**Kick-off: electric two-finger parallel gripper**

A supplier to machine builders wants an electric gripper that its customers bolt to collaborative robot arms for machine tending and light assembly. They have no air line at the arm and no room for a controller box, and they change workpieces often. Volume is 1,000 a year.

Targets:
- Stroke 110 mm between bare fingers, and at least 90 mm opening with fingertips fitted. Gripping faces stay parallel. It must also hold rings from inside, in bores from 40 mm.
- Grip force 40 N at each finger, adjustable. Payload 2 kg by friction. Loss of power must not drop the part.
- Full stroke within 1.2 s, six grips a minute, two shifts.
- Width reported within 1 mm, also straight after power-up.
- Body within 130 x 75 x 40 mm, without cable and plugs. Length from base to fingertips within 230 mm, width when open within 170 mm.
- Mass up to 750 g, since it comes off the arm's payload.
- A knock of 362 N across the closed fingertips does no damage.

Interfaces:
- The arm's tool socket gives 24 V and 600 mA (14.4 W) through an eight-pole M8 connector to IEC 61076-2-104. A second gripper must plug into the first by the same connector.
- The customer's tilting bracket bolts to two flat sides, 54 mm apart. Each takes three M4 screws, threads 6 mm deep, at the corners of a right angle with 20 mm legs; the first pair is 16 mm from the base.

It works indoors and dry, among dust and some chips, which must stay off the electronics.

Factory cost: at most €650. We are a machining shop with three-axis mills. There is money for simple two-part moulds only, without slides, and one fitter builds each gripper.

---

**What the brief asks of the mechanism**

Each finger travels 55 mm and presses with 40 N. Power may fail at any width, so the drive has to lock itself. The knock puts 181 N sideways on each finger.

**Reach without a wide body**

1. *Swinging links, not sliding jaws.* Two jaws that slide 55 mm each on one rail, with 25 mm of guide apiece, need a body 160 mm wide, and staggered rails still need 110; 75 is allowed. I use a parallelogram for each finger, which keeps the faces parallel. The price is that the tips draw back 39 mm as they open.

2. *Links of 55 mm, swinging from -2.4° to 73.3°.* Travel is 55 x (sin 73.3° + sin 2.4°) = 55 mm. A 50 mm link from the same closed angle reaches 52 mm at most.

3. *Slanted pivots.* The two pivots of a finger lie 19 mm apart, 9.5 across and 16.45 along the body. The links' centre lines then stay 8.8 mm apart closed and 18.5 open. Pivots set level would leave 19 x cos 73.3° = 5.5 mm, too little for two links.

**A drive meant to hold without power**

4. *Lead screw, not gears with a brake.* Two fingers at 40 N need 2 x 40 x 0.055 = 4.4 N m on the links. A 22 mm gearhead gives 0.5 N m, so direct gearing needs another stage and a brake. A worm between two wheels fits, but puts each finger's load on a few small teeth. One nut with two push links needs neither brake nor wheels, which serves the cost aim, and it times both fingers.

5. *Nut force.* The nut moves 9.1 mm per radian near closed: 4.4 / 0.0091 = 480 N. With bare fingers closed, 8 mm of Tr6 x 1 thread engages: 480 / (π x 5.5 x 0.5 x 8) = 7 MPa on phosphor bronze. The lead angle is 3.3°, which locks down to a friction of 0.056; lithium grease without solid additives gives 0.10 to 0.17.

6. *Motor.* A bought 22 mm brushless gearmotor, 12:1, limited to 2.06 A, gives 35 mN m x 12 x 0.85 = 357 mN m at the screw. At friction 0.17, 480 N needs about 312 mN m, so the thread leaves 45 N a finger, before friction in the pivots, push links and nut guide. The motor's rated 20 mN m falls just short of 40 N even at friction 0.10, so it exceeds its rating briefly while tightening and then switches off. For 96°/s it turns at about 11,800 rpm on average, 88% of free speed.

7. *Thrust.* A sealed double-row angular-contact bearing takes the screw's thrust: up to 800 N at the current limit, against 1.8 kN. The 42CrMo4 screw's 4.7 mm root then sees 46 MPa.

**Fitting motor, board and links into 36 mm**

8. *Split body.* A one-piece body would need pockets milled deep from its ends. Two 6061 shells, split at mid-thickness, are milled from their faces on three axes, and the drive is laid in. The stack is skin 2, parts 2.8, board 1.2, gap 1, motor 22, leads 5, skin 2: 36 mm. A 28 mm motor would make it 42.

9. *Length.* Motor, coupling, bearing and the nut's window lie in line, which makes the body 118 mm long. A milled, hard-anodised 6061 housing carries bearing and nut; its window keeps the nut from turning, and stops it about 2° beyond each end.

**Fingers that take a knock**

10. *Links and carriers in 7075-T6, milled.* Links are 21 mm wide, to spread the bushes against sideways load. Pivot and knuckle pins are 4 mm, hardened, in sintered bronze bushes that stand 0.15 mm proud as thrust faces and leave 0.1 mm of side play.

11. *Fingertips.* EPDM is moulded on a 3 mm stainless core and held by two M2 screws. The carrier is counterbored on both faces, so the tips turn round for bores. They then span 23 mm closed and 20.2 across, 31 mm over the corners.

12. *Covers in PA6-GF30.* The gap between the links changes as they swing, so its cover is a third, middle link in two halves. A curved shield on each outer link closes the body's slot. All covers suit two-part moulds.

**Width and wiring**

13. *Angle sensor at a finger.* Counting motor turns loses the width at power-off, and homing would drop the part. A ring magnet on one outer link, with an angle chip 8.5 mm from its axis, reads it at once.

14. *Leads.* The control board lies under the motor. Its signal plugs have eight, seven, six and three poles, and the motor's has a wider pitch, so none can be swapped. No wire runs on the fingers. A foam gasket round the screw housing keeps dust from the motor's room; both boards are varnished. The sensor board's end reaches past the gasket into the open head, where varnish alone is too little against metal chips. Before the board is fitted, the angle chip and the joints on that end are sealed in epoxy, clear of screws and magnet and at most 1.2 mm high. The link swings 1.5 mm above the board, less 0.05 mm of side play, so 0.25 mm is left. The lamp's soldered legs lie in the open head too. Once the lamp is glued into the lid, epoxy covers them by 0.25 mm, flush with the lid's inner wall.

**Making 1,000 a year**

- Shells, links, carriers, housing and motor mount: milled. Castings would still need their seats machined, and the dies would load the cost.
- Nut and push links: bronze, milled; the nut is tapped with a bought trapezoidal tap.
- Lead screw: turned, journals ground, blackened.
- Fingertip cores and cable clamp: laser-cut stainless.
- Covers: injection moulded with draft. Gasket: cut with a steel-rule die.
- Bought: gearmotor, coupling, bearing, bushes, pins, magnet, connectors.

**Assembly and service**

1. Press and size the bushes, then build both fingers.
2. Build the drive. Its four mount screws get 0.4 N m and threadlocker, as they clamp the bearing through a thin spigot. Pin the far finger to the nut.
3. Seal the sensor board's end in epoxy and let it cure. Screw both boards into the cable shell, clamp the cable and plug it in.
4. Lower drive and far finger together in a jig, so that the magnet enters its groove. Press the pivot pins and plug in the motor.
5. Slide in the near finger and press its pins.
6. Glue the lamp into the lid, cover its legs in epoxy and let it cure. Plug in the lid's slack leads, close it and tighten four screws. The same screws open it for service.
7. Calibrate angle, width and force.

**Check against the brief**

- Stroke: met, 110 mm. With fingertips: met, 101 mm. Parallel faces: met by the linkage, apart from play. Bores from 40 mm: met, the turned tips measure 31 mm over the corners.
- 40 N: to be tested. At the worst thread friction 45 N is left, and friction in the pivots, push links and nut guide may use up that margin. If so, the thread needs a grease with less friction, still well above 0.056, as the supply leaves little for more current. The same current gives four times the force at full opening, so the controller scales it by angle. Adjustable: by the motor's current; the range is to be tested.
- 2 kg: missed for safety against a dropped part. Held still and centred on the pads, at friction 0.4, a part may weigh 2 x 40 x 0.4 / 9.81 = 3.3 kg. That is a factor of 1.6, where 2 is usual: the tips need a rubber with a friction of 2 x 2 x 9.81 / (2 x 40) = 0.49 on the workpieces, dusty ones included, which is still to be measured; it may wear faster. Off-centre parts and fast arm moves are to be tested.
- Hold without power: not shown yet. The thread locks at rest, with a friction of 0.10 or more against 0.056, but vibration can loosen it, and creep of the rubber eases the grip. The force left on a shaking arm must be measured before release, and each unit tested.
- 1.2 s: 75.7° / 96°/s = 0.79 s plus ramps, which the low closing current lengthens; to be tested. Duty: to be tested for heat and wear.
- Width within 1 mm: to be tested; I estimate up to 0.54 mm of backlash.
- Body: met, 118 x 65 x 36 mm. Length: met, 204 mm. Open width: met, 149 mm.
- Mass: met, 650 g.
- Knock: to be tested. If one base pivot took it all, 181 N x 108 mm over bushes 15.3 mm apart gives about 1,280 N, or 57 MPa on the 5.6 mm of a bush between its chamfers. Two pivots share it.
- Supply: about 0.55 A at stall, an estimate to be tested. At speed the same motor current would draw more than 0.6 A, so the controller lowers it there. Two grippers on one socket must tighten in turn.
- Connectors: met, eight-pole M8 on the cable and for a second gripper. Bracket threads: met, three M4 on each side, 6 mm deep, at the corners of a right angle with 20 mm legs, the first pair 16 mm from the base.
- Dust: open. Gasket and cable boot shut off motor and control board, but the shells meet without a seal, so the closed body must be tested in dust. The sensor board's end reaches past the gasket into the open head, but epoxy seals its chip and joints, and the lamp's legs there, which rules out their repair. The greased screw and nut lie there too and need cleaning. So does the sensor's magnet, which gathers steel chips; a guard for it has to be worked out. The output connector's live pins need a cap when unused, which isn't in the model yet.
- €650: not costed; quotes and working times must be added up before release. The lead screw without a brake, the bought gearmotor, milled metal and two-part moulds serve it.

Two weak spots remain for the customer's risk assessment. Nothing guards the gap between the inner links, where 3.75 N m at 8.5 mm can press with 440 N. The controller therefore closes at a low current and tightens only at a width taught for each workpiece; that current is still to be set by measuring the force in the gap. And a hand release is missing. A bevel key, put through the lid's broad face, must turn the screw's coupling to release a trapped hand; arm and bracket must leave that face free, and the hole needs a dust plug. The coupling ends 0.5 mm from the bearing's lock nut, so room for the bevel teeth has still to be found; the body may grow by 12 mm.

The model that follows lacks the key's drive, the rubber with more friction, the magnet's guard and the connector's cap. All four hold up the gripper's release to customers, and so do the tests and costing still open above, among them the closing current and the grip left without power.

design.py (build123d, millimetres) builds the pieces and their assembly, and ends with product, the parts list, where each made piece names the folder of its shop programs. Its other words: bodies: what moves as one, the first standing still; joins: how the copies of a body hold; joints: a tree, each at 0 in the pose drawn; loops: pins that close a linkage; couples: gears, screws, belts and cables; cables: drawn only; order: each copy with the way it comes from, and how far; show: about six seconds of the product at work; stands: false if it is held, hung or bolted down; mounted: what a wall, door or bench holds; part_of: the larger machine; yearly: how many are made in a year; spec: the ratings, loads, sizes and flows of such a product; drives: what moves each axis; tools: tool points with their payload; unit: two parts of one bought reducer or screw. Part 1 of 2:

FILE: design.py
"""Two-finger electric gripper: 110 mm stroke, 40 N, lead screw drive in a split aluminium body."""

from functools import cache
from math import acos, cos, degrees, radians, sin, sqrt, tan

from build123d import *


# Pieces are drawn in plan: X along the opening, Y from the base to the fingertips, Z through the thickness.
PLAN = Plane.YZ.location
UP = (Align.CENTER, Align.CENTER, Align.MIN)
DOWN = (Align.CENTER, Align.CENTER, Align.MAX)
LEAD = 0.3  # lead-in chamfer of bores and threads

# Linkage
LINK = 55  # between the two eyes of every link
INNER_PIVOT = Vector(7.3, 112.7)
SPREAD = Vector(9.5, -16.45)  # from an inner pivot or knuckle to the outer one
OUTER_PIVOT = INNER_PIVOT + SPREAD
COVER_PIVOT = INNER_PIVOT + SPREAD / 2
POSE, CLOSED, PADS_MEET, OPEN = 36, -2.4, 2.4, 73.3  # link angles from the body's axis

# Body
BODY_L, BODY_T, WAIST_W, HEAD_W, EDGE = 118, 36, 54, 65, 4
NOSE_R, CHEEK_R, NECK_R = 25, 15, 20
BASE_W, BASE_RISE, BASE_R = 24, 6.3, (10, 12)
SLOT_W, SLOT_END = 21.4, 90.4
POST_W, POST_FOOT = 7.4, 110.5
BRACKET_Y, BRACKET_PITCH, BRACKET_DEPTH = 16, 20, 6  # M4 threads for the tilting bracket
CABLE_Y, CABLE_Z, CABLE_D = 53, -3, 5
OUTLET_Y, OUTLET_Z, RECESS_W = 53.5, 11.5, 13.5
LAMP_Z, LAMP_D = 11.2, 3
SKIN, BASE_WALL, ROOM_W, ROOM_TOP, ROOM_R = 2, 2.5, 35, 75.5, 3.2
MOTOR_BAY_W, MOTOR_BAY_TOP = 24.6, 11
BAY_X, BAYS = 22.5, {-1: [(21.5, 31.5)], 1: [(21.5, 31.5), (40.5, 62)]}
REACH_X, REACH_DEPTH, REACH_SPANS = 24, 6.5, {-1: (20, 41.5), 1: (20, 62)}  # room for a finger beside the plugs
SWING_R = 15.4  # room for the root shields
SHELL_SCREWS = [(s * x, y) for x, y in ((16.5, 10.5), (20, 72)) for s in (-1, 1)]
SHELL_SCREW_L, SHELL_SCREW_SINK, SHELL_SCREW_BORE, SHELL_SCREW_LEAD, SHELL_SCREW_HOLE = 20, 3, 5.3, 0.2, 2.9
SHELL_THREAD, BOARD_THREAD, SENSOR_THREAD, CLAMP_THREAD, MOUNT_THREAD = 7, 3.5, 3.4, 5.5, 5.5  # depths
SHELL_DOWEL, DOWEL_SLOT = Vector(22.5, 16), 0.6  # the lid's seat for it is a slot, this much longer than wide
SEAT_DEPTH, REAM_RELIEF, LID_PLAY = 4.5, 0.6, 0.03  # the lid's seats steady the pivot pins and don't locate it
SLIP, PRESS = 0.02, -0.02  # reamed over size where a pin slides in, under size where it is pressed
PIVOT_PRESS, GLUE_GAP = -0.03, 0.05  # the same for the h6 pivot pins, and for what is bonded
PLASTIC_GRIP = 0.09  # a bought plastic part is this much larger than its seat
CLAMP_X, CLAMP_W, CLAMP_L, CLAMP_T, CLAMP_PITCH, CLAMP_ROOM = -20.1, 5, 18, 1.5, 12, 4
CLAMP_SCREWS = [(CLAMP_X, CABLE_Y + s * CLAMP_PITCH / 2) for s in (-1, 1)]
GROOVE_X, GROOVE_W, GROOVE_TURN, GROOVE_FLOOR = 5.3, 3.4, (105.5, 99), 14  # way of the lamp's leads
LAMP_ROOM = 5.6
GASKET_Y, GASKET_T, GASKET_SEAT, GASKET_SQUEEZE = 79.4, 3, 2.5, 0.85  # shuts the motor's room off from the head
HALF, CHEEK, FLOOR = BODY_T / 2, SLOT_W / 2, BODY_T / 2 - SKIN

# Links
LINK_W, EYE_R, FORK_W, FORK_AT, BLEND_R = 21, 5, 12, 40.5, 3.2
PIN_D, BUSH_D, BUSH_PLAY, BUSH_GRIP = 4, 6, 0.01, 0.03  # h6 pins; the bushes are pressed in, then sized in line by a mandrel to this play
KNUCKLE_BUSH_L, ROOT_BUSH_L, KNUCKLE_PIN_L, PIVOT_PIN_L = 4.5, 6, 20, 30
BUSH_PROUD = 0.15  # the press tool stops each bush here: its end is the thrust face, and leaves 0.1 of side play
LINK_EDGE = 0.3
INNER_T, INNER_HUB_R = 5.2, 4.5
OUTER_BELLY, OUTER_BACK, OUTER_TAPER = -1.7, 8.2, 4.7  # faces at the pivot, and the back's slope
OUTER_HUB_R, LOBE_R, HEEL_ANGLE = 6.5, 11, 150
LEVER, LEVER_ANGLE, LEVER_EYE_R, LEVER_W = 10, -108, 3, 10  # the outer link's forked inner arm
ROOT_SLOT_W, ROOT_SLOT_END = 5.2, 13
POCKET_W, WINDOW_W, CORNER_R = 14.5, 10, 2.6
INSERT_SPAN, INSERT_ENDS, INSERT_FLOOR, INSERT_PROUD = (16, 49), (4.5, 1.6), 0.6, 0.6
PAD_SPAN, PAD_ENDS, PAD_FLOOR, PAD_FACE = (8.5, 38.5), (2.6, 2.6), 0.4, -5.3
GATE_ROOM_D, GATE_ROOM_DEPTH = 3, 3.6  # from the inner link's back into the pocket's end wall; it takes the vestige of the pad's gate
INSERT_SCREWS, PAD_SCREWS = (22, 36.5), (13.5, 33.5)
TRIM_SCREW_D, TRIM_SCREW_L, TRIM_SEAT, TRIM_HEAD_BORE, TRIM_HOLE = 1.8, 4.5, 0.9, 4, 2
SHIELD_DOWEL_R, SHIELD_DOWEL_ANGLES, SHIELD_DOWEL_D, SHIELD_DOWEL_L = 8.3, (58, 88), 2, 12
MAGNET_D, MAGNET_BORE, MAGNET_T = 10, 7, 3
MAGNET_ROOM_D, PIVOT_BOSS_D = 12.4, 6.4  # the magnet turns in a groove of the cheek, round its pivot's seat

# Carrier and fingertip
CARRIER_W, FINGER_T, FINGER_L = 11.6, 7, 32.1
CRANK_SLOPE, CRANK_INSET, CRANK_R = 25, 3.55, 5
FLUTE_W, FLUTE_DEPTH, FLUTE_FROM = 3, 1.9, 6.5
SET_SCREW_D, SET_SCREW_PITCH = 2.5, 0.45  # one locks each knuckle pin
TIP_SCREWS, TIP_HOLE, TIP_HEAD_BORE, TIP_HEAD_SINK = (17, 26), 2.2, 4.3, 1.7
TIP_W, TIP_FROM, TIP_T, TIP_BACK_W, TIP_CROWN, TIP_EDGE_R, TIP_ROOT_R = 20.2, 6.6, 4.5, 14.4, 6, 0.8, 0.6
CORE_W, CORE_T, CORE_FROM = 15, 3, 9
TIP_RELIEF = 0.8  # clears the carrier's crank when the tip is turned round to grip inside a bore
GRIP_FACE, TIP_CENTRE = -EYE_R, FINGER_L - CARRIER_W / 2

# Moulded covers
WALL, DRAFT, TRIM_PLAY, TRIM_EDGE_R = 1.5, 1, 0.15, 0.6
BOSS_D, BOSS_PILOT, TRIM_ROOT_R = 4, 1.45, 0.4
SHIELD_R, SHIELD_W, SHIELD_SPAN = 15, 20.8, (24, 122)
SHIELD_WEB_R, SHIELD_WEB_T, SHIELD_WEB_SPAN, SHIELD_LUG_W = 7, 2, (45, 112), 4.9
COVER_W, COVER_T, COVER_EDGE_R = 25, 1.75, 1
COVER_OUTLINE = [(-6.8, 14.5), (3, 17.8), (9.7, 18.7), (7.9, 45.2), (2.1, 58), (-6.8, 58)]
COVER_CORNER_R, COVER_BULGE = 2.5, (4.4, 46.6)
WEB_X, WEB_T, WEB_SPAN = 1.35, 2, (16.8, 40.5)
ARM_Z, ARM_EYE_R, ARM_EYE_T = (5.4, 10.45), 2.4, 3
GUIDE_PIN_D, GUIDE_PIN_L, GUIDE_PIN_SEAT, GUIDE_SLOT_W = 2, 6, 3.2, 2.2  # the arm's eye is a fork, which slides onto a pin in the cheek
TRUNNION_D, TRUNNION_HOLE, TRUNNION_L = 2.75, 3, 3
RIB_T, RIB_SPAN, RIB_FOOT = 1.6, (51.3, 57.5), 6.05
BUTTRESS = 3.2  # braces the trunnion across the link
COVER_POST, COVER_POST_D, COVER_PIN_D, COVER_PIN_L, COVER_PIN_GRIP = (0.45, 35), 3.9, 2, 14, 0.08

# Lead screw, nut and push links; sizes along the screw count from the base
SCREW_D, SCREW_LEAD, THREAD_ANGLE, SCREW_ROOT_D, SCREW_SPAN = 6, 1, 30, 4.7, (82.8, 103.9)  # Tr6 x 1, the nut matched to 0.02 of end play
NUT_W, NUT_T, NUT_SPAN, NUT_BLEND_R = 8, 10.4, (-3, 6), 2.6  # its span counts from its pins
NUT_PIN_X, PUSH_L, PUSH_EYE_R, PUSH_T = 6.8, 8, 2.6, 5
LINK_PIN_D, LINK_PIN_L, LINK_PIN_PLAY = 3, 10, 0.02  # m6 pins leave 0.015 of it
THRUST_BEARING = (6, 17, 9, 9)  # 30/6-2RS: bore, outside, width, inner ring
THRUST_Y, SEAL_D, SEAL_SINK = 71, 14.8, 0.3
NOSE_D, NOSE_PLAY, COLLAR_D, COLLAR_T = 4, 0.03, 8.5, 1.2
LOCK_NUT_T, LOCK_NUT_AF = 3, 10
THREAD_FROM, THREAD_PITCH, RELIEF_D, RELIEF_W = 67.5, 0.5, 5.2, 1.1
SHAFT_D, SHAFT_FLAT, SHAFT_FLAT_L = 4, 1.5, 4

# Screw housing and motor mount
BLOCK_W, CAGE_W, BLOCK_R = 23, 8, 1
HOUSING_SPAN, WINDOW_SPAN = (70, 108.1), (81.5, 104.1)  # the window's ends stop the nut 2 degrees past closed and open
GUIDE_PLAY, WINDOW_RELIEF_R, THROAT_D = 0.1, 1.6, 10  # the window's sides keep the nut from turning
HOUSING_DOWELS, DOWEL_D, DOWEL_L = {-1: (88, 97.5), 1: (97.5,)}, 3, 8  # by shell; the one in the lid locates it
MOUNT_SCREWS = [(sx * 8.2, sz * 7.8) for sx in (-1, 1) for sz in (-1, 1)]
MOUNT_Y, MOUNT_PLATE, MOUNT_SLOT, MOUNT_R, MOUNT_SCREW_L = 52.7, 2.5, 9, 2, 16
MOUNT_TOP = HOUSING_SPAN[0] - 0.2  # short of the housing, so that the spigot clamps the thrust bearing
MOUNT_SCREW_HOLE, GEARHEAD_HOLE, SPIGOT_D = 2.7, 2.2, THRUST_BEARING[1] - 0.04
FLANGE_TOP, BEARING_TOP = WINDOW_SPAN[0], THRUST_Y + THRUST_BEARING[2]

# Gearmotor and coupling
MOTOR_D, MOTOR_L, GEARHEAD_L, GEARHEAD_RATIO = 22, 30, 18, 12
ROTOR_SHAFT_D, SUN_D, ADAPTER_D, ADAPTER_L = 3, 5, 10, 2.5
PILOT_D, PILOT_L, GEARHEAD_PCD = 14, 1.5, 18
COUPLING_D, HUB_L, JAW_L, JAW_GAP, COUPLING_Y = 12, 4.5, 3.4, 0.2, 54.7
MOTOR_Y = MOUNT_Y - GEARHEAD_L - MOTOR_L
SCREW_FOOT = COUPLING_Y + HUB_L + JAW_L + 2 * JAW_GAP

# Boards and leads
BOARD_T, BOARD_Z, BOARD_HOLE, SENSOR_HOLE = 1.2, -13.2, 2.7, 1.8
BOARD_W, BOARD_SPAN, BOARD_CORNER = 34.2, (15.5, 68), 1.5
LEDGE_X, LEDGE_Y, LEDGE_R = 11.4, 62, 2.6
BOARD_SCREWS = [(s * 14.1, y) for y in (18.8, 64.8) for s in (-1, 1)]
SENSOR_OUTLINE = [(12, 68.3), (17.1, 68.3), (17.1, 83), (23, 84.5), (23, 90.7), (7.5, 90.7), (7.5, 83), (12, 80.5)]
SENSOR_SCREWS, SENSOR_CHIP = [(10, 87), (20.5, 87)], (15.3, 87.9)
HALL_HEIGHT = 0.6  # the chip's Hall plates above its board; they lie in the magnet's mid-plane, where the link's side play doesn't turn the field
SIGNAL_PLUG, POWER_PLUG = (1.25, 3.2, 3, 4.2, 5.7), (2.5, 3.8, 5, 6, 8.1)  # Molex PicoBlade, JST EH: pitch, width, length beyond the poles, socket's and plug's height
OUTLET_WIRED = (1, 3, 4, 5, 6, 7, 8)  # the output connector's pins that carry a line; the cable's eight-pole plug can't enter their socket
SOCKETS = {"cable": (-14, 41.3, 8), "outlet": (-14, 29.1, len(OUTLET_WIRED)), "motor": (14, 33.3, 8), "lamp": (14, 48.4, 3), "sensor": (14, 56.9, 6), "chip": (14.5, 73.1, 6)}  # x, y, poles
TAIL_ROOM = (3.4, 8.6, 1.8)  # width, length and depth under the sensor socket's solder tails
WIRE_D, PHASE_WIRE_D, WIRE_GAP = 0.7, 0.9, 0.8
LOOP_X, LOOP_Y, LOOP_Z = -9, 15, (9.2, 14.6)  # slack over the motor, so that the lid lies open beside the body while it is plugged in
MOTOR_LEADS = (1.5, 12.4, 4.5)  # last lead's x, their height, and the length of their outlet
BOOT_FLANGE_D, BOOT_FLANGE_T, BOOT_D, BOOT_MOUTH_D, BOOT_SLEEVE_D = 12, 2.5, 7, 6.4, 6.4
BOOT_SQUEEZE = 0.65  # the sleeve stands this far above the seam until the clamp presses it onto the cable
BOOT_NECK, BOOT_BEND_R, BOOT_BEND, BOOT_LEAN = 17, 15, 50, 25
CABLE_RUN = [(-8.5, -59.5, 74), (-13.5, -57.5, 99.5), (-18, -55.5, 118), (-24, -53.5, 136.5), (-31.5, -51.5, 154.5), (-41.5, -49.5, 172.5), (-48, -48, 184)]  # x, y, z
OUTLET_D, OUTLET_PITCH, OUTLET_L, OUTLET_BORE, OUTLET_PCD = 8, 1, 8, 6.2, 4  # M8 x 1, IEC 61076-2-104
BOARD_FACE = BOARD_Z + BOARD_T
MAGNET_Z = BOARD_FACE + HALL_HEIGHT - MAGNET_T / 2
MAGNET_SINK = MAGNET_Z + MAGNET_T + LINK_W / 2


def toward(angle, length=1):
    """A step at an angle from +Y toward +X."""
    return Vector(sin(radians(angle)), cos(radians(angle))) * length


SHIELD_DOWELS = [toward(a, SHIELD_DOWEL_R) for a in SHIELD_DOWEL_ANGLES]
LEVER_PIN = toward(LEVER_ANGLE, LEVER)


def lever_pin(angle):
    """Where the lever's pin lies in plan, at that link angle."""
    return OUTER_PIVOT + toward(LEVER_ANGLE + angle, LEVER)


def nut_pin(angle):
    """Where the nut's pin lies in plan, at that link angle."""
    return Vector(NUT_PIN_X, lever_pin(angle).Y - sqrt(PUSH_L ** 2 - (lever_pin(angle).X - NUT_PIN_X) ** 2))


def plug_kind(name):
    return POWER_PLUG if name == "motor" else SIGNAL_PLUG


def both(*points):
    """Plan points, and their twins across the centre plane."""
    return [(s * p.X, p.Y) for p in points for s in (-1, 1)]


def bracket_holes(side):
    """Y and Z of the bracket's threads in one edge of a shell."""
    return [(BRACKET_Y + k * BRACKET_PITCH, side * BRACKET_PITCH / 2) for k in range(2 if side < 0 else 1)]


def bore(face, points, d, depth, lead=LEAD):
    """Flat-bottomed holes with a lead-in, sunk into the piece that is being built."""
    with Locations(face), Locations(*points):
        if lead:
            CounterSinkHole(d / 2, d / 2 + lead, depth, 90)
        else:
            Cylinder(d / 2, depth, align=DOWN, mode=Mode.SUBTRACT)


def through(points, d, width):
    """Holes along Z through a piece that is centred on Z = 0, led in from both sides."""
    bore(Plane.XY.offset(width / 2), points, d, width)
    bore(level(-width / 2, -1), flipped(points, -1), d, width)


def thread(face, points, d, pitch, depth, pointed=False):
    """Blind threads at their major diameter, with the tap drill's run-on below."""
    core, run_on = d - pitch, depth + 1.6 * pitch
    bore(face, points, d, depth, min(LEAD, pitch / 2))
    bore(face, points, core, run_on, 0)
    if pointed:
        with Locations(face.offset(-run_on)), Locations(*points):
            Cone(0, core / 2, core / 2 * tan(radians(20)), align=DOWN, mode=Mode.SUBTRACT)


def level(z, up):
    """A face at height z that looks along +Z (up = 1) or -Z (up = -1)."""
    return Plane((0, 0, z), x_dir=(1, 0, 0), z_dir=(0, 0, up))


def flipped(points, up):
    """Plan points as they lie on level(z, up)."""
    return [(Vector(p).X, up * Vector(p).Y) for p in points]


def hollow_corners(face):
    """The inside corners of a face's outline."""
    corners = []
    for v in face.outer_wire().vertices():
        ring = [Vector(v) + toward(a, 0.1) for a in range(3, 360, 15)]
        if sum(face.is_inside(p) for p in ring) > 12.5:
            corners.append(v)
    return corners


# ---------------------------------------------------------------- body

@cache
def body_outline():
    head_y = BODY_L - NOSE_R
    cheek = Vector(HEAD_W / 2 - CHEEK_R, head_y)
    turn = 90 + degrees(acos((WAIST_W / 2 + NECK_R - cheek.X) / (CHEEK_R + NECK_R)))
    waist_end = (WAIST_W / 2, (cheek + toward(turn, CHEEK_R + NECK_R)).Y)
    with BuildSketch() as outline:
        with BuildLine():
            FilletPolyline((0, 0), (BASE_W / 2, 0), (WAIST_W / 2, BASE_RISE), waist_end, radius=list(BASE_R))
            RadiusArc(waist_end, cheek + toward(turn, CHEEK_R), NECK_R)
            RadiusArc(cheek + toward(turn, CHEEK_R), (HEAD_W / 2, head_y), -CHEEK_R)
            RadiusArc((HEAD_W / 2, head_y), (HEAD_W / 2 - NOSE_R, BODY_L), -NOSE_R)
            Polyline((HEAD_W / 2 - NOSE_R, BODY_L), (0, BODY_L), (0, 0))
        make_face()
        mirror(about=Plane.YZ)
    return outline.sketch


@cache
def head_room():
    """Where the links swing, between the cheeks."""
    with BuildSketch() as room:
        with Locations((0, SLOT_END)):
            Rectangle(2 * HEAD_W, BODY_L / 2, align=(Align.CENTER, Align.MIN))
        with Locations((0, ROOM_TOP - 2 * ROOM_R)):
            Rectangle(ROOM_W, BODY_L / 4, align=(Align.CENTER, Align.MIN))
        with Locations(*both(OUTER_PIVOT)):
            Circle(SWING_R)
        with BuildSketch(mode=Mode.SUBTRACT):
            with Locations((0, POST_FOOT)):
                Rectangle(POST_W, BODY_L - POST_FOOT, align=(Align.CENTER, Align.MIN))
            with Locations(*both(INNER_PIVOT)):
                Circle(INNER_HUB_R + 0.4, mode=Mode.SUBTRACT)
    return room.sketch


def rounded_room(walls):
    """An outline from the corners (x, y, radius) of its two side walls."""
    corners = walls[1] + [(-x, y, r) for x, y, r in reversed(walls[-1])]
    with BuildSketch() as room:
        Polygon(*[(x, y) for x, y, _ in corners], align=None)
        for x, y, r in corners:
            fillet(room.vertices().sort_by_distance((x, y))[0], r)
    return room.sketch


def bay_corners(s):
    """The bays between the bosses of the bracket's threads, in one side wall."""
    return [c for low, high in BAYS[s] for c in ((ROOM_W / 2, low, 1), (BAY_X, low, ROOM_R), (BAY_X, high, ROOM_R), (ROOM_W / 2, high, 1))]


@cache
def motor_room():
    """The pocket of the waist."""
    base = [(MOTOR_BAY_W / 2, BASE_WALL, ROOM_R), (MOTOR_BAY_W / 2, MOTOR_BAY_TOP, 2), (ROOM_W / 2, MOTOR_BAY_TOP + (ROOM_W - MOTOR_BAY_W) / 2, ROOM_R)]
    return rounded_room({s: base + bay_corners(s) + [(ROOM_W / 2, ROOM_TOP, ROOM_R)] for s in BAYS})


@cache
def deep_room():
    """The floor of the cable shell, between the four ledges that carry the board."""
    base = [(LEDGE_X, BASE_WALL, ROOM_R), (LEDGE_X, BAYS[1][0][0], LEDGE_R)]
    head = [(LEDGE_X, LEDGE_Y, LEDGE_R), (LEDGE_X, ROOM_TOP, ROOM_R)]
    return rounded_room({1: base + bay_corners(1)[1:-1] + head, -1: base + bay_corners(-1)[1:] + [(ROOM_W / 2, LEDGE_Y, ROOM_R)] + head})


@cache
def reach_room():
    """The upper part of the cable shell's pocket, widened beside the plugs."""
    with BuildSketch() as room:
        for s, (low, high) in REACH_SPANS.items():
            with Locations((s * (REACH_X + LEDGE_X) / 2, (low + high) / 2)):
                RectangleRounded(REACH_X - LEDGE_X, high - low, ROOM_R)
    return room.sketch


@cache
def gasket_groove():
    with BuildSketch() as groove:
        with Locations((0, GASKET_Y)):
            SlotOverall(ROOM_W - 0.1, GASKET_T + 0.2)
    return groove.sketch


@cache
def dowel_slot():
    """It points at the housing's dowel, which locates the lid."""
    with BuildSketch() as slot:
        way = (Vector(0, HOUSING_DOWELS[1][0]) - SHELL_DOWEL).normalized()
        SlotCenterPoint(SHELL_DOWEL, SHELL_DOWEL + way * DOWEL_SLOT / 2, DOWEL_D + SLIP)
    return slot.sketch


@cache
def sensor_room():
    """The sensor board's pocket, and the magnet's groove beside it."""
    with BuildSketch() as room:
        add(sensor_outline())
        with Locations(OUTER_PIVOT):
            Circle(MAGNET_ROOM_D / 2)
            Rectangle(MAGNET_ROOM_D, MAGNET_D, align=(Align.CENTER, Align.MAX))
        offset(amount=0.38)
        with Locations(OUTER_PIVOT):
            Circle(PIVOT_BOSS_D / 2, mode=Mode.SUBTRACT)
    return room.sketch


@cache
def tail_room():
    with BuildSketch() as room:
        with Locations(SOCKETS["chip"][:2]):
            SlotOverall(TAIL_ROOM[1], TAIL_ROOM[0], rotation=90)
    return room.sketch


@cache
def lamp_groove():
    path = [Vector(0, GROOVE_TURN[0]), Vector(GROOVE_X, GROOVE_TURN[1]), Vector(GROOVE_X, ROOM_TOP - ROOM_R)]
    with BuildSketch() as groove:
        with Locations((0, (POST_FOOT + GROOVE_TURN[0] - LAMP_ROOM / 2) / 2)):
            RectangleRounded(LAMP_ROOM, POST_FOOT - GROOVE_TURN[0] + LAMP_ROOM / 2, 1.55)
        for a, b in zip(path, path[1:]):
            SlotCenterPoint((a + b) / 2, b, GROOVE_W)
    return groove.sketch


@cache
def clamp_room():
    with BuildSketch() as room:
        with Locations((CLAMP_X + CLAMP_W / 2, CABLE_Y)):
            RectangleRounded(2 * CLAMP_W + 1, CLAMP_L + 1, 1.6)
    return room.sketch


@cache
def recess_outline():
    """The connector's recess, in Y and Z."""
    with BuildSketch() as recess:
        SlotCenterPoint((OUTLET_Y, HALF), (OUTLET_Y, OUTLET_Z), RECESS_W)
    return recess.sketch


def edge_face(s):
    """The narrow face at X = s * WAIST_W / 2."""
    return Plane((s * WAIST_W / 2, 0, 0), x_dir=(0, 1, 0), z_dir=(s, 0, 0))


def shell_blank(side, play):
    """What both shells share. side: -1 below the seam, 1 above; play: how much larger the pivots' seats are reamed."""
    cheek = level(side * CHEEK, -side)
    with BuildPart() as shell:
        extrude(body_outline(), HALF, dir=(0, 0, side))
        chamfer(shell.faces().sort_by(Axis.Z)[-1 if side > 0 else 0].edges(), EDGE)
        extrude(head_room(), CHEEK, dir=(0, 0, side), mode=Mode.SUBTRACT)
        bore(cheek, flipped(both(INNER_PIVOT, OUTER_PIVOT), -side), PIN_D + play, SEAT_DEPTH + REAM_RELIEF)
        bore(cheek, flipped(both(COVER_PIVOT), -side), GUIDE_PIN_D + GLUE_GAP, GUIDE_PIN_SEAT)
        bore(cheek, flipped([(0, y) for y in HOUSING_DOWELS[side]], -side), DOWEL_D + SLIP, SEAT_DEPTH + REAM_RELIEF)
        extrude(gasket_groove(), CHEEK + GASKET_SEAT, dir=(0, 0, side), mode=Mode.SUBTRACT)
        for s in (-1, 1):
            thread(edge_face(s), [(y, s * z) for y, z in bracket_holes(side)], 4, 0.7, BRACKET_DEPTH, pointed=True)
    return shell.part


def make_cable_shell():
    with BuildPart() as shell:
        add(shell_blank(-1, PIVOT_PRESS))
        extrude(motor_room(), -BOARD_Z, dir=(0, 0, -1), mode=Mode.SUBTRACT)
        extrude(deep_room(), FLOOR, dir=(0, 0, -1), mode=Mode.SUBTRACT)
        extrude(reach_room(), REACH_DEPTH, dir=(0, 0, -1), mode=Mode.SUBTRACT)
        bore(level(0, 1), [SHELL_DOWEL], DOWEL_D + PRESS, SEAT_DEPTH + REAM_RELIEF)
        extrude(sensor_room(), -BOARD_Z, dir=(0, 0, -1), mode=Mode.SUBTRACT)
        extrude(tail_room(), TAIL_ROOM[2] - BOARD_Z, dir=(0, 0, -1), mode=Mode.SUBTRACT)
        thread(level(BOARD_Z, 1), BOARD_SCREWS, 2.5, 0.45, BOARD_THREAD)
        thread(level(BOARD_Z, 1), SENSOR_SCREWS, 1.6, 0.35, SENSOR_THREAD)
        thread(level(0, 1), CLAMP_SCREWS, 2, 0.4, CLAMP_THREAD, pointed=True)
        bore(level(0, 1), SHELL_SCREWS, SHELL_SCREW_HOLE, HALF)
        bore(level(-HALF, -1), flipped(SHELL_SCREWS, -1), SHELL_SCREW_BORE, SHELL_SCREW_SINK, SHELL_SCREW_LEAD)
        with BuildSketch(Plane.YZ.offset(-WAIST_W / 2)):
            SlotCenterPoint((CABLE_Y, 0), (CABLE_Y, CABLE_Z), BOOT_SLEEVE_D)
        extrude(amount=(WAIST_W - ROOM_W) / 2 + 1, mode=Mode.SUBTRACT)
    return shell.part


def make_connector_shell():
    with BuildPart() as shell:
        add(shell_blank(1, LID_PLAY))
        extrude(motor_room(), FLOOR, dir=(0, 0, 1), mode=Mode.SUBTRACT)
        extrude(clamp_room(), CLAMP_ROOM, dir=(0, 0, 1), mode=Mode.SUBTRACT)
        extrude(lamp_groove(), GROOVE_FLOOR, dir=(0, 0, 1), mode=Mode.SUBTRACT)
        extrude(dowel_slot(), SEAT_DEPTH, dir=(0, 0, 1), mode=Mode.SUBTRACT)
        chamfer(shell.faces().sort_by(Axis.Z)[0].inner_wires().sort_by_distance(SHELL_DOWEL)[0].edges(), LEAD)
        thread(level(0, -1), flipped(SHELL_SCREWS, -1), 2.5, 0.45, SHELL_THREAD, pointed=True)
        extrude(Plane.YZ.offset(-WAIST_W / 2) * recess_outline(), EDGE, dir=(1, 0, 0), mode=Mode.SUBTRACT)
        bore(edge_face(-1).offset(-EDGE), [(OUTLET_Y, -OUTLET_Z)], OUTLET_D, (WAIST_W - ROOM_W) / 2, 0)
        bore(Plane((0, BODY_L, LAMP_Z), z_dir=(0, 1, 0)), [(0, 0)], LAMP_D, BODY_L - POST_FOOT + 1)
    return shell.part


# ---------------------------------------------------------------- links: origin at the base pivot, Y along the link, X outward

def outer_back(y):
    """X of the outer link's back."""
    return OUTER_BACK - y * tan(radians(OUTER_TAPER))


def back_plane(proud):
    return Plane((OUTER_BACK + proud, 0, 0), x_dir=(0, 0, 1), z_dir=toward(90 - OUTER_TAPER))


@cache
def outer_link_outline():
    heel = toward(HEEL_ANGLE, OUTER_HUB_R)
    with BuildSketch() as outline:
        Circle(LOBE_R)
        Polygon((0, 0), heel, heel + toward(HEEL_ANGLE - 90, LOBE_R), toward(45, 2 * LOBE_R), toward(30, 2 * LOBE_R), align=None, mode=Mode.INTERSECT)
        Circle(OUTER_HUB_R)
        Polygon((OUTER_BELLY, 0), (OUTER_BACK, 0), (outer_back(LINK), LINK), (OUTER_BELLY, LINK), align=None)
        with Locations((0, LINK)):
            Circle(EYE_R)
        fillet(hollow_corners(outline.face()), BLEND_R)
    return outline.sketch


@cache
def lever_outline():
    """The outer link with its lever."""
    with BuildSketch() as outline:
        add(outer_link_outline())
        SlotCenterPoint(LEVER_PIN / 2, LEVER_PIN, 2 * LEVER_EYE_R)
        fillet(hollow_corners(outline.face()), BLEND_R)
    return outline.sketch


def side_edges(part):
    """The outlines of a link's two sides."""
    faces = part.faces().sort_by(Axis.Z)
    return faces[0].outer_wire().edges() + faces[-1].outer_wire().edges()


@cache
def inner_link_outline():
    with BuildSketch() as outline:
        Circle(INNER_HUB_R)
        Rectangle(INNER_T, LINK, align=(Align.CENTER, Align.MIN))
        with Locations((0, LINK)):
            Circle(EYE_R)
        fillet(hollow_corners(outline.face()), BLEND_R)
    return outline.sketch


def panel(span, width, ends):
    """An outline across a link, in Y and Z, with a corner radius for each end."""
    with BuildSketch() as outline:
        with Locations((sum(span) / 2, 0)):
            Rectangle(span[1] - span[0], width)
        for y, r in zip(span, ends):
            fillet([v for v in outline.vertices() if abs(v.X - y) < 1e-6], r)
    return outline.sketch


def fork_outline():
    return panel((FORK_AT, LINK + 3 * EYE_R), FORK_W, (CORNER_R, CORNER_R))


def window_outline(screws):
    return panel((screws[0] + TRIM_HEAD_BORE / 2 + 1, screws[1] - TRIM_HEAD_BORE / 2 - 1), WINDOW_W, (CORNER_R, CORNER_R))


def root_slot_outline():
    """It takes the push link on one side of the pivot, and the shield's lug on the other."""
    with BuildSketch() as outline:
        SlotOverall(2 * ROOT_SLOT_END, ROOT_SLOT_W)
    return outline.sketch


def make_outer_link():
    with BuildPart() as link:
        extrude(outer_link_outline(), LINK_W / 2, both=True)
        chamfer(side_edges(link), LINK_EDGE)
        extrude(lever_outline(), LEVER_W / 2, both=True)
        through([(0, 0), (0, LINK)], BUSH_D, LINK_W)
        through([LEVER_PIN], LINK_PIN_D + PRESS, LEVER_W)
        bore(level(LINK_W / 2, 1), SHIELD_DOWELS, SHIELD_DOWEL_D + GLUE_GAP, LINK_W / 2)
        bore(level(-LINK_W / 2, -1), [(0, 0)], MAGNET_D + 2 * GLUE_GAP, MAGNET_SINK, 0)
        for opening in (fork_outline(), window_outline(INSERT_SCREWS), root_slot_outline()):
            extrude(Plane.YZ * opening, 2 * LOBE_R, both=True, mode=Mode.SUBTRACT)
        extrude(Plane.YZ.offset(INSERT_FLOOR) * panel(INSERT_SPAN, POCKET_W, INSERT_ENDS), LOBE_R, mode=Mode.SUBTRACT)
        belly = Plane((OUTER_BELLY, 0, 0), x_dir=(0, 1, 0), z_dir=(-1, 0, 0))
        with Locations(belly), Locations(*[(y, 0) for y in INSERT_SCREWS]):
            CounterBoreHole(TRIM_HOLE / 2, TRIM_HEAD_BORE / 2, INSERT_FLOOR - TRIM_SEAT - OUTER_BELLY)
    return link.part


def make_inner_link():
    with BuildPart() as link:
        extrude(inner_link_outline(), LINK_W / 2, both=True)
        chamfer(side_edges(link), LINK_EDGE)
        through([(0, 0), (0, LINK)], BUSH_D, LINK_W)
        for opening in (fork_outline(), window_outline(PAD_SCREWS)):
            extrude(Plane.YZ * opening, 2 * EYE_R, both=True, mode=Mode.SUBTRACT)
        extrude(Plane.YZ.offset(PAD_FLOOR) * panel(PAD_SPAN, POCKET_W, PAD_ENDS), -EYE_R, mode=Mode.SUBTRACT)
        with Locations(Plane.YZ.offset(INNER_T / 2)), Locations(*[(y, 0) for y in PAD_SCREWS]):
            CounterBoreHole(TRIM_HOLE / 2, TRIM_HEAD_BORE / 2, INNER_T / 2 - PAD_FLOOR - TRIM_SEAT)
        bore(Plane.YZ.offset(INNER_T / 2), [(PAD_SPAN[0], 0)], GATE_ROOM_D, GATE_ROOM_DEPTH, 0)
    return link.part


# ---------------------------------------------------------------- carrier and fingertip: origin at the inner knuckle

@cache
def carrier_outline():
    back = GRIP_FACE + FINGER_T
    slope = toward(90 - CRANK_SLOPE, EYE_R)
    bend = Vector(back, slope.Y + (slope.X - back) / tan(radians(CRANK_SLOPE)))
    inset = SPREAD.normalized().rotate(Axis.Z, -90) * CRANK_INSET
    with BuildSketch() as outline:
        Polygon((GRIP_FACE, FINGER_L), (GRIP_FACE, 0), inset, SPREAD + inset, slope + toward(180 - CRANK_SLOPE, SPREAD.length), bend, (back, FINGER_L), align=None)
        with Locations(SPREAD):
            Circle(EYE_R)
        with BuildSketch():
            Circle(EYE_R)
            Rectangle(2 * EYE_R, 2 * EYE_R, align=(Align.MAX, Align.MAX), mode=Mode.INTERSECT)
        fillet(outline.vertices().sort_by_distance(bend)[0], CRANK_R)
        fillet(hollow_corners(outline.face()), BLEND_R)
    return outline.sketch


def finger_outline(width, start):
    """A round-ended strip along the finger, in Y and Z."""
    with BuildSketch() as outline:
        with Locations((TIP_CENTRE, 0)):
            Circle(width / 2)
            Rectangle(TIP_CENTRE - start, width, align=(Align.MAX, Align.CENTER))
    return outline.sketch


def flute_outline():
    with BuildSketch() as flute:
        with Locations((GRIP_FACE + FINGER_T / 2, FLUTE_FROM + FINGER_L / 2)):
            SlotOverall(FINGER_L, FLUTE_W, rotation=90)
    return flute.sketch


def make_carrier():
    with BuildPart() as carrier:
        extrude(carrier_outline(), CARRIER_W / 2, both=True)
        chamfer(side_edges(carrier), LINK_EDGE)
        extrude(Plane.YZ * finger_outline(CARRIER_W, -FINGER_L), FINGER_L, both=True, mode=Mode.INTERSECT)
        through([(0, 0), SPREAD], PIN_D + SLIP, CARRIER_W)
        for knuckle in (Vector(0, 0), SPREAD):
            bore(Plane(knuckle - Vector(EYE_R + LEAD, 0), z_dir=(-1, 0, 0)), [(0, 0)], SET_SCREW_D, EYE_R + LEAD, 0)
        through([SPREAD / 2], TRUNNION_HOLE, CARRIER_W)
        for s in (-1, 1):
            extrude(Plane.XY.offset(s * CARRIER_W / 2) * flute_outline(), FLUTE_DEPTH, dir=(0, 0, -s), mode=Mode.SUBTRACT)
        with Locations(Plane.YZ.offset(GRIP_FACE + FINGER_T)), Locations(*[(y, 0) for y in TIP_SCREWS]):
            CounterBoreHole(TIP_HOLE / 2, TIP_HEAD_BORE / 2, TIP_HEAD_SINK)
        bore(Plane.YZ.offset(GRIP_FACE).reverse(), [(y, 0) for y in TIP_SCREWS], TIP_HEAD_BORE, TIP_HEAD_SINK, 0)
    return carrier.part


def core_outline():
    with BuildSketch() as outline:
        add(finger_outline(CORE_W, CORE_FROM))
        fillet(outline.vertices().group_by(Axis.X)[0], 1.5)
    return outline.sketch


def make_fingertip_core():
    with BuildPart() as core:
        extrude(Plane.YZ.offset(GRIP_FACE) * core_outline(), -CORE_T)
        bore(Plane.YZ.offset(GRIP_FACE), [(y, 0) for y in TIP_SCREWS], 2, CORE_T, 0)
    return core.part


def fingertip_body():
    """The rubber's outside: a flat grip face, and a back that rounds in toward the carrier."""
    front, back, r = GRIP_FACE - TIP_T, GRIP_FACE + FINGER_T, TIP_W / 2
    with BuildPart() as tip:
        with BuildSketch(Plane.XZ.offset(-TIP_CENTRE)) as section:
            with BuildLine():
                FilletPolyline((front, 0), (front, r), (back - TIP_CROWN, r), radius=TIP_EDGE_R)
                TangentArc((back - TIP_CROWN, r), (back, TIP_BACK_W / 2), tangent=(1, 0))
                Polyline((back, TIP_BACK_W / 2), (back, 0), (front, 0))
            make_face()
            fillet(section.vertices().sort_by_distance((back, TIP_BACK_W / 2))[0], TIP_EDGE_R)
        revolve(axis=Axis((0, TIP_CENTRE, 0), (-1, 0, 0)), revolution_arc=180)
        extrude(section.sketch, TIP_CENTRE - TIP_FROM, dir=(0, -1, 0))
        extrude(mirror(section.sketch, Plane.XY, mode=Mode.PRIVATE), TIP_CENTRE - TIP_FROM, dir=(0, -1, 0))
        fillet(tip.faces().sort_by(Axis.Y)[0].edges(), TIP_ROOT_R)
    return tip.part


def make_fingertip():
    with BuildPart() as tip:
        add(fingertip_body())
        extrude(Plane.YZ.offset(GRIP_FACE) * finger_outline(CARRIER_W + 0.1, 0), 2 * FINGER_T, mode=Mode.SUBTRACT)
        extrude(Plane.YZ.offset(GRIP_FACE) * core_outline(), -CORE_T, mode=Mode.SUBTRACT)
        with Locations((GRIP_FACE, CORE_FROM, 0)):
            Box(2 * TIP_RELIEF, CORE_FROM, CARRIER_W + 0.1, align=(Align.CENTER, Align.MAX, Align.CENTER), mode=Mode.SUBTRACT)
    return tip.part


# ---------------------------------------------------------------- moulded covers

def trim_body(span, ends, floor, top, inset):
    """A drafted block that rises from a link's pocket floor to the plane top, its sides and top moved in by inset."""
    way = 1 if top.z_dir.X > 0 else -1
    gap = TRIM_PLAY + inset
    outline = panel((span[0] + gap, span[1] - gap), POCKET_W - 2 * gap, [max(r - gap, 0.5) for r in ends])
    with BuildPart() as block:
        extrude(Plane((floor, 0, 0), x_dir=(0, 1, 0), z_dir=(way, 0, 0)) * outline, 2 * EYE_R, taper=DRAFT)
        split(bisect_by=top.offset(-inset), keep=Keep.BOTTOM)
    return block.part


def trim(span, ends, floor, top, screws):
    """A hollow cap for a link's pocket, with two screw bosses."""
    way = 1 if top.z_dir.X > 0 else -1
    foot = Plane((floor, 0, 0), x_dir=(0, 1, 0), z_dir=(way, 0, 0))
    with BuildPart() as cap:
        add(trim_body(span, ends, floor, top, 0))
        fillet(cap.faces().sort_by(Axis(top.origin, top.z_dir))[-1].edges(), TRIM_EDGE_R)
        with BuildPart(mode=Mode.SUBTRACT) as hollow:
            add(trim_body(span, ends, floor, top, WALL))
            with Locations(foot), Locations(*[(y, 0) for y in screws]):
                Cone(BOSS_D / 2, BOSS_D / 2 + 2 * EYE_R * tan(radians(DRAFT)), 2 * EYE_R, align=UP, mode=Mode.SUBTRACT)
            fillet(hollow.faces().sort_by(Axis(top.origin, top.z_dir))[-1].edges(), TRIM_ROOT_R)
        for y in screws:
            height = -top.to_local_coords(Vector(floor, y, 0)).Z
            bore(foot.reverse(), [(y, 0)], BOSS_PILOT, max(TRIM_SCREW_L - TRIM_SEAT + 0.6, height - 0.8 * WALL))
    return cap.part


def make_outer_insert():
    return trim(INSERT_SPAN, INSERT_ENDS, INSERT_FLOOR, back_plane(INSERT_PROUD), INSERT_SCREWS)


def pad_plane():
    return Plane((PAD_FACE, 0, 0), z_dir=(-1, 0, 0))


def make_inner_pad():
    return trim(PAD_SPAN, PAD_ENDS, PAD_FLOOR, pad_plane(), PAD_SCREWS)


def arc_band(inner, outer, span):
    """Part of a ring about the origin, between two angles from +Y."""
    middle = sum(span) / 2
    with BuildSketch() as band:
        with BuildLine():
            ThreePointArc(*[toward(a, outer) for a in (span[0], middle, span[1])])
            ThreePointArc(*[toward(a, inner) for a in (span[0], middle, span[1])])
            for a in span:
                Line(toward(a, inner), toward(a, outer))
        make_face()
    return band.sketch


def make_root_shield():
    with BuildPart() as shield:
        with BuildSketch() as wall:
            add(arc_band(SHIELD_R - WALL - 0.1, SHIELD_R, SHIELD_SPAN))
            split(bisect_by=back_plane(TRIM_PLAY))
        extrude(amount=SHIELD_W / 2, taper=DRAFT / 2)
        extrude(arc_band(SHIELD_WEB_R, SHIELD_R - WALL / 2, SHIELD_WEB_SPAN), SHIELD_WEB_T / 2, dir=(0, 0, 1))
        with BuildSketch():
            SlotCenterPoint((SHIELD_DOWELS[0] + SHIELD_DOWELS[1]) / 2, SHIELD_DOWELS[1], BOSS_D)
        extrude(amount=SHIELD_LUG_W / 2, taper=DRAFT)
        mirror(about=Plane.XY)
        through(SHIELD_DOWELS, SHIELD_DOWEL_D + 0.1, SHIELD_LUG_W)
    return shield.part


def cover_outline():
    with BuildSketch() as outline:
        Polygon(*COVER_OUTLINE, align=None)
        fillet([outline.vertices().sort_by_distance(COVER_OUTLINE[k])[0] for k in (0, 1, 2, 4, 5)], COVER_CORNER_R)
        with Locations(COVER_BULGE):
            Circle(EYE_R)
        fillet(hollow_corners(outline.face()), COVER_CORNER_R)
    return outline.sketch


def peg(d, length, nose=0.0):
    """A drafted round peg along +Z."""
    with BuildPart() as part:
        Cone(d / 2, d / 2 - length * tan(radians(DRAFT / 2)), length, align=UP)
        if nose:
            chamfer(part.edges().sort_by(Axis.Z)[-1], nose)
    return part.part


def fin(outline, height):
    """A drafted wall along +Z."""
    with BuildPart() as part:
        extrude(outline, height, taper=DRAFT / 2)
    return part.part


def strip(x, thickness, span):
    with BuildSketch() as outline:
        with Locations((x, sum(span) / 2)):
            Rectangle(thickness, span[1] - span[0])
    return outline.sketch


def guide_slot():
    """The gap of the arm's fork, with a flared mouth."""
    half, lip = GUIDE_SLOT_W / 2, -0.6 * ARM_EYE_R
    with BuildPart() as gap:
        with BuildSketch():
            Circle(half)
            Polygon((half, 0), (-half, 0), (-half, lip), (-2 * half, lip - half), (2 * half, lip - half), (half, lip), align=None)
        extrude(amount=ARM_Z[1] - ARM_Z[0], taper=-DRAFT / 2)
    return gap.part


def make_right_cover():
    """Half of the third, middle link that covers the gap between the other two."""
    under = COVER_W / 2 - COVER_T
    hanging = lambda z, part: Pos(0, 0, z) * part.mirror(Plane.XY)
    with BuildPart() as cover:
        extrude(Plane.XY.offset(under) * cover_outline(), COVER_T, dir=(0, 0, 1))
        fillet(cover.faces().sort_by(Axis.Z)[-1].edges(), COVER_EDGE_R)
        add(hanging(under, fin(strip(WEB_X, WEB_T, WEB_SPAN), under)))
        add(hanging(under, Pos(COVER_POST) * peg(COVER_POST_D, under)))
        add(hanging(under, fin(strip(0, RIB_T, RIB_SPAN), under - RIB_FOOT)))
        add(hanging(under, fin(strip(BUTTRESS / 2, BUTTRESS, (LINK - RIB_T / 2, LINK + RIB_T / 2)), under - RIB_FOOT)))
        add(hanging(under, Pos(0, LINK) * peg(TRUNNION_D, under - CARRIER_W / 2 + TRUNNION_L, LEAD)))
        add(hanging(ARM_Z[1], fin(strip(WEB_X, WEB_T, (ARM_EYE_R / 2, WEB_SPAN[0] + WALL)), ARM_Z[1] - ARM_Z[0])))
        add(hanging(ARM_Z[1], peg(2 * ARM_EYE_R, ARM_EYE_T)))
        add(hanging(ARM_Z[1], guide_slot()), mode=Mode.SUBTRACT)
        bore(level(0, -1), flipped([COVER_POST], -1), COVER_PIN_D - COVER_PIN_GRIP, COVER_PIN_L / 2 + 0.3, 0.2)
        add(Pos(COVER_POST) * peg(COVER_PIN_D - 0.4, under - 0.2), mode=Mode.SUBTRACT)
    return cover.part


def make_left_cover():
    with BuildPart() as cover:
        add(mirror(make_right_cover(), Plane.XY, mode=Mode.PRIVATE))
    return cover.part


# ---------------------------------------------------------------- nut and push link: in plan, origin between the nut's pins and at the link's lower eye

@cache
def nut_outline():
    with BuildSketch() as outline:
        SlotCenterToCenter(2 * NUT_PIN_X, -2 * NUT_SPAN[0])
        Rectangle(NUT_W, NUT_SPAN[1], align=(Align.CENTER, Align.MIN))
        fillet(hollow_corners(outline.face()), NUT_BLEND_R)
    return outline.sketch


def make_lead_nut():
    with BuildPart() as nut:
        extrude(nut_outline(), NUT_T / 2, both=True)
        through(both(Vector(NUT_PIN_X, 0)), LINK_PIN_D + PRESS, NUT_T)
        with Locations(*both(Vector(NUT_W, 0))):
            Box(NUT_W, 4 * NUT_SPAN[1], ROOT_SLOT_W, mode=Mode.SUBTRACT)
        bore(Plane((0, NUT_SPAN[0], 0), z_dir=(0, -1, 0)), [(0, 0)], SCREW_D, NUT_SPAN[1] - NUT_SPAN[0], 0.2)
    return nut.part


def push_link_outline():
    with BuildSketch() as outline:
        SlotCenterPoint((0, PUSH_L / 2), (0, PUSH_L), 2 * PUSH_EYE_R)
    return outline.sketch


def make_push_link():
    with BuildPart() as link:
        extrude(push_link_outline(), PUSH_T / 2, both=True)
        chamfer(side_edges(link), LINK_EDGE)
        through([(0, 0), (0, PUSH_L)], LINK_PIN_D + LINK_PIN_PLAY, PUSH_T)
    return link.part


# ---------------------------------------------------------------- lead screw and drive frame: Z along the screw from the base, X along the opening

def screw_steps():
    """Diameter and upper end of each step of the lead screw, from its foot."""
    seat = THRUST_BEARING[0]
    return [(SHAFT_D, THREAD_FROM), (seat, THRUST_Y), (RELIEF_D, THRUST_Y + RELIEF_W), (seat, BEARING_TOP), (COLLAR_D, BEARING_TOP + COLLAR_T),
            (SCREW_ROOT_D, SCREW_SPAN[0]), (SCREW_D, SCREW_SPAN[1]), (NOSE_D - NOSE_PLAY, HOUSING_SPAN[1])]


def make_lead_screw():
    with BuildPart() as screw:
        with BuildSketch(Plane.XZ) as profile:
            start = SCREW_FOOT
            for d, end in screw_steps():
                with Locations((0, start)):
                    Rectangle(d / 2, end - start, align=Align.MIN)
                start = end
            for corner in ((SHAFT_D / 2, SCREW_FOOT), (THRUST_BEARING[0] / 2, THREAD_FROM), (SCREW_D / 2, SCREW_SPAN[1]), (NOSE_D / 2, start)):
                chamfer(profile.vertices().sort_by_distance(corner)[0], LEAD)
        revolve(axis=Axis.Z)
        with Locations((0, -SHAFT_FLAT, SCREW_FOOT)):
            Box(SHAFT_D, SHAFT_D, 2 * SHAFT_FLAT_L, align=(Align.CENTER, Align.MAX, Align.CENTER), mode=Mode.SUBTRACT)
    return screw.part


def flange_outline():
    with BuildSketch() as outline:
        RectangleRounded(SLOT_W, SLOT_W, BLOCK_R)
    return outline.sketch


def cage_window():
    """In Y and Z. Its corners are relieved into the posts, so that the nut reaches both ends."""
    (low, high), width = WINDOW_SPAN, NUT_T + GUIDE_PLAY
    with BuildSketch() as window:
        with Locations((0, (low + high) / 2)):
            Rectangle(width, high - low)
            with GridLocations(width, high - low - 2 * WINDOW_RELIEF_R, 2, 2):
                Circle(WINDOW_RELIEF_R)
    return window.sketch

def make_screw_housing():
    foot, top = HOUSING_SPAN
    with BuildPart() as housing:
        extrude(Plane.XY.offset(foot) * flange_outline(), FLANGE_TOP - foot)
        with Locations((0, 0, FLANGE_TOP)):
            Box(CAGE_W, SLOT_W, top - FLANGE_TOP, align=UP)
        extrude(Plane.YZ * cage_window(), BLOCK_W, both=True, mode=Mode.SUBTRACT)
        bore(level(foot, -1), [(0, 0)], THRUST_BEARING[1], BEARING_TOP - foot)
        bore(level(foot, -1), [(0, 0)], THROAT_D, FLANGE_TOP - foot, 0)
        bore(level(top, 1), [(0, 0)], BUSH_D, top - WINDOW_SPAN[1])
        bore(level(foot, -1), MOUNT_SCREWS, MOUNT_SCREW_HOLE, FLANGE_TOP - foot, 0)
        for side, places in HOUSING_DOWELS.items():
            bore(Plane((0, -side * CHEEK, 0), x_dir=(0, 0, 1), z_dir=(0, -side, 0)), [(y, 0) for y in places], DOWEL_D + PRESS, CHEEK)
    return housing.part


def gasket_outline():
    """As cut: the shells squeeze it onto the housing's flange, the sensor board and the lamp's leads."""
    with BuildSketch() as outline:
        RectangleRounded(ROOM_W + 2 * GASKET_SQUEEZE, SLOT_W + 2 * (GASKET_SEAT + GASKET_SQUEEZE), GASKET_SEAT)
        with Locations((SENSOR_OUTLINE[0][0] + GASKET_SQUEEZE, GASKET_SQUEEZE - BOARD_FACE)):
            Rectangle(ROOM_W, SLOT_W, align=Align.MIN, mode=Mode.SUBTRACT)
        add(flange_outline(), mode=Mode.SUBTRACT)
    return outline.sketch


def make_bulkhead_gasket():
    with BuildPart() as gasket:
        extrude(gasket_outline(), GASKET_T)
    return gasket.part


def mount_outline():
    with BuildSketch() as outline:
        RectangleRounded(BLOCK_W, BLOCK_W, MOUNT_R)
    return outline.sketch


def make_motor_mount():
    top, floor = MOUNT_TOP, MOUNT_Y + MOUNT_PLATE
    with BuildPart() as mount:
        extrude(Plane.XY.offset(MOUNT_Y) * mount_outline(), top - MOUNT_Y)
        with BuildSketch(level(top, 1)):
            Circle(SPIGOT_D / 2)
        extrude(amount=THRUST_Y - top)
        chamfer(mount.edges().sort_by(Axis.Z)[-1], LEAD)
        bore(level(THRUST_Y, 1), [(0, 0)], SEAL_D, THRUST_Y - floor, 0)
        with Locations((0, 0, floor)):
            Box(MOUNT_SLOT, 2 * BLOCK_W, BLOCK_W, align=UP, mode=Mode.SUBTRACT)
        bore(level(MOUNT_Y, -1), [(0, 0)], PILOT_D + SLIP, MOUNT_PLATE)
        bore(level(floor, 1), [(0, s * GEARHEAD_PCD / 2) for s in (-1, 1)], GEARHEAD_HOLE, MOUNT_PLATE, 0)
        thread(level(top, 1), MOUNT_SCREWS, 2.5, 0.45, MOUNT_THREAD, pointed=True)
    return mount.part


def make_cable_clamp():
    with BuildPart() as clamp:
        with BuildSketch():
            RectangleRounded(CLAMP_W, CLAMP_L, 1.5)
            with GridLocations(0, CLAMP_PITCH, 1, 2):
                Circle(1.1, mode=Mode.SUBTRACT)
        extrude(amount=CLAMP_T)
    return clamp.part


# ---------------------------------------------------------------- boards

def make_control_board():
    """Its parts face the shell's floor; the sockets stand on its back."""
    with BuildPart() as board:
        with BuildSketch() as outline:
            with Locations((0, sum(BOARD_SPAN) / 2)):
                Rectangle(BOARD_W, BOARD_SPAN[1] - BOARD_SPAN[0])
            chamfer(outline.vertices(), BOARD_CORNER)
            with Locations(*BOARD_SCREWS):
                Circle(BOARD_HOLE / 2, mode=Mode.SUBTRACT)
        extrude(amount=BOARD_T)
    return board.part


def sensor_outline():
    with BuildSketch() as outline:
        Polygon(*SENSOR_OUTLINE, align=None)
        fillet(outline.vertices(), 1.5)
    return outline.sketch


def make_sensor_board():
    with BuildPart() as board:
        extrude(sensor_outline(), BOARD_T, dir=(0, 0, 1))
        bore(level(BOARD_T, 1), SENSOR_SCREWS, SENSOR_HOLE, BOARD_T, 0)
    return board.part


# ---------------------------------------------------------------- bought parts

def ring(bore_d, d, length, edge=0.0):
    with BuildPart() as part:
        Cylinder(d / 2, length, align=UP)
        Cylinder(bore_d / 2, length, align=UP, mode=Mode.SUBTRACT)
        if edge:
            chamfer(part.edges().filter_by(GeomType.CIRCLE), edge)
    return part.part


def pin(d, length):
    with BuildPart() as part:
        Cylinder(d / 2, length, align=UP)
        chamfer(part.edges().filter_by(GeomType.CIRCLE), d / 10)
    return part.part


def cap_screw(d, length, head_d, key):
    with BuildPart() as screw:
        Cylinder(head_d / 2, d, align=UP)
        Cylinder(d / 2, length, align=DOWN)
        chamfer([screw.edges().sort_by(Axis.Z)[k] for k in (0, -1)], d / 10)
        with BuildSketch(Plane.XY.offset(d)):
            RegularPolygon(key / 2, 6, major_radius=False)
        extrude(amount=-0.55 * d, mode=Mode.SUBTRACT)
    return screw.part


def pan_screw(d, length, head_d, head_h):
    with BuildPart() as screw:
        Cylinder(head_d / 2, head_h, align=UP)
        fillet(screw.edges().sort_by(Axis.Z)[-1], head_h / 2)
        Cylinder(d / 2, length, align=DOWN)
        chamfer(screw.edges().sort_by(Axis.Z)[0], d / 8)
        with BuildSketch(Plane.XY.offset(head_h)):
            Rectangle(0.55 * head_d, 0.13 * head_d)
            Rectangle(0.13 * head_d, 0.55 * head_d)
        extrude(amount=-0.6 * head_h, mode=Mode.SUBTRACT)
    return screw.part


def set_screw(length):
    with BuildPart() as screw:
        Cylinder(SET_SCREW_D / 2, length, align=DOWN)
        chamfer(screw.edges().sort_by(Axis.Z)[0], 0.3)
        with BuildSketch():
            RegularPolygon(0.65, 6, major_radius=False)
        extrude(amount=-1.2, mode=Mode.SUBTRACT)
    return screw.part


def make_lock_nut():
    with BuildPart() as nut:
        with BuildSketch():
            RegularPolygon(LOCK_NUT_AF / 2, 6, major_radius=False)
            Circle(THRUST_BEARING[0] / 2, mode=Mode.SUBTRACT)
        extrude(amount=LOCK_NUT_T)
    return nut.part


def make_thrust_bearing_outer_ring():
    """With its two seals."""
    _, d, width, inner = THRUST_BEARING
    with BuildPart() as outer:
        add(ring(inner + 0.1, d, width, LEAD))
        for face in (level(0, -1), level(width, 1)):
            bore(face, [(0, 0)], SEAL_D, SEAL_SINK, 0)
    return outer.part


def make_motor():
    """Stator, Hall sensors and can. The gearmotor comes whole, the outlet of its eight leads clocked to its two mounting holes."""
    x, height, length = MOTOR_LEADS
    with BuildPart() as motor:
        Cylinder(MOTOR_D / 2, MOTOR_L, align=UP)
        chamfer(motor.edges().filter_by(GeomType.CIRCLE), LEAD)
        with Locations((x - 1, -height - 1, 0.5)):
            Box(9, 6, length - 0.5, align=Align.MIN)
        Cylinder(ADAPTER_D / 2, MOTOR_L + ADAPTER_L, align=UP)
        with Locations((0, 0, 2)):
            Cylinder(ROTOR_SHAFT_D / 2 + 0.02, MOTOR_L + ADAPTER_L, align=UP, mode=Mode.SUBTRACT)
        with Locations((0, 0, 5.95)):
            Cylinder(5.3, MOTOR_L - 9.9, align=UP, mode=Mode.SUBTRACT)
    return motor.part


def make_motor_rotor():
    with BuildPart() as rotor:
        with Locations((0, 0, 2.5)):
            Cylinder(ROTOR_SHAFT_D / 2, MOTOR_L + 5, align=UP)
        with Locations((0, 0, 6)):
            Cylinder(5, MOTOR_L - 10, align=UP)
    return rotor.part


def make_gearhead():
    with BuildPart() as case:
        Cylinder(MOTOR_D / 2, GEARHEAD_L, align=UP)
        chamfer(case.edges().filter_by(GeomType.CIRCLE), LEAD)
        Cylinder(PILOT_D / 2, GEARHEAD_L + PILOT_L, align=UP)
        Cylinder(ADAPTER_D / 2, ADAPTER_L + 1, align=UP, mode=Mode.SUBTRACT)
        with Locations((0, 0, ADAPTER_L + 0.5)):
            Cylinder(9, GEARHEAD_L - ADAPTER_L - 6, align=UP, mode=Mode.SUBTRACT)
        Cylinder(SHAFT_D / 2 + 0.02, GEARHEAD_L + PILOT_L, align=UP, mode=Mode.SUBTRACT)
        bore(level(GEARHEAD_L, 1), [(0, s * GEARHEAD_PCD / 2) for s in (-1, 1)], 2, 4.5, 0)
    return case.part


def make_gearhead_output():
    """Planet carriers and output shaft."""
    end = GEARHEAD_L + COUPLING_Y + HUB_L - MOUNT_Y
    with BuildPart() as output:
        with Locations((0, 0, ADAPTER_L + 0.55)):
            Cylinder(8.7, GEARHEAD_L - ADAPTER_L - 6.1, align=UP)
        with Locations((0, 0, 8)):
            Cylinder(SHAFT_D / 2, end - 8, align=UP)
        Cylinder(SUN_D / 2 + 0.1, 8, align=UP, mode=Mode.SUBTRACT)
        with Locations((0, -SHAFT_FLAT, end)):
            Box(SHAFT_D, SHAFT_D, 2 * SHAFT_FLAT_L, align=(Align.CENTER, Align.MAX, Align.CENTER), mode=Mode.SUBTRACT)
    return output.part
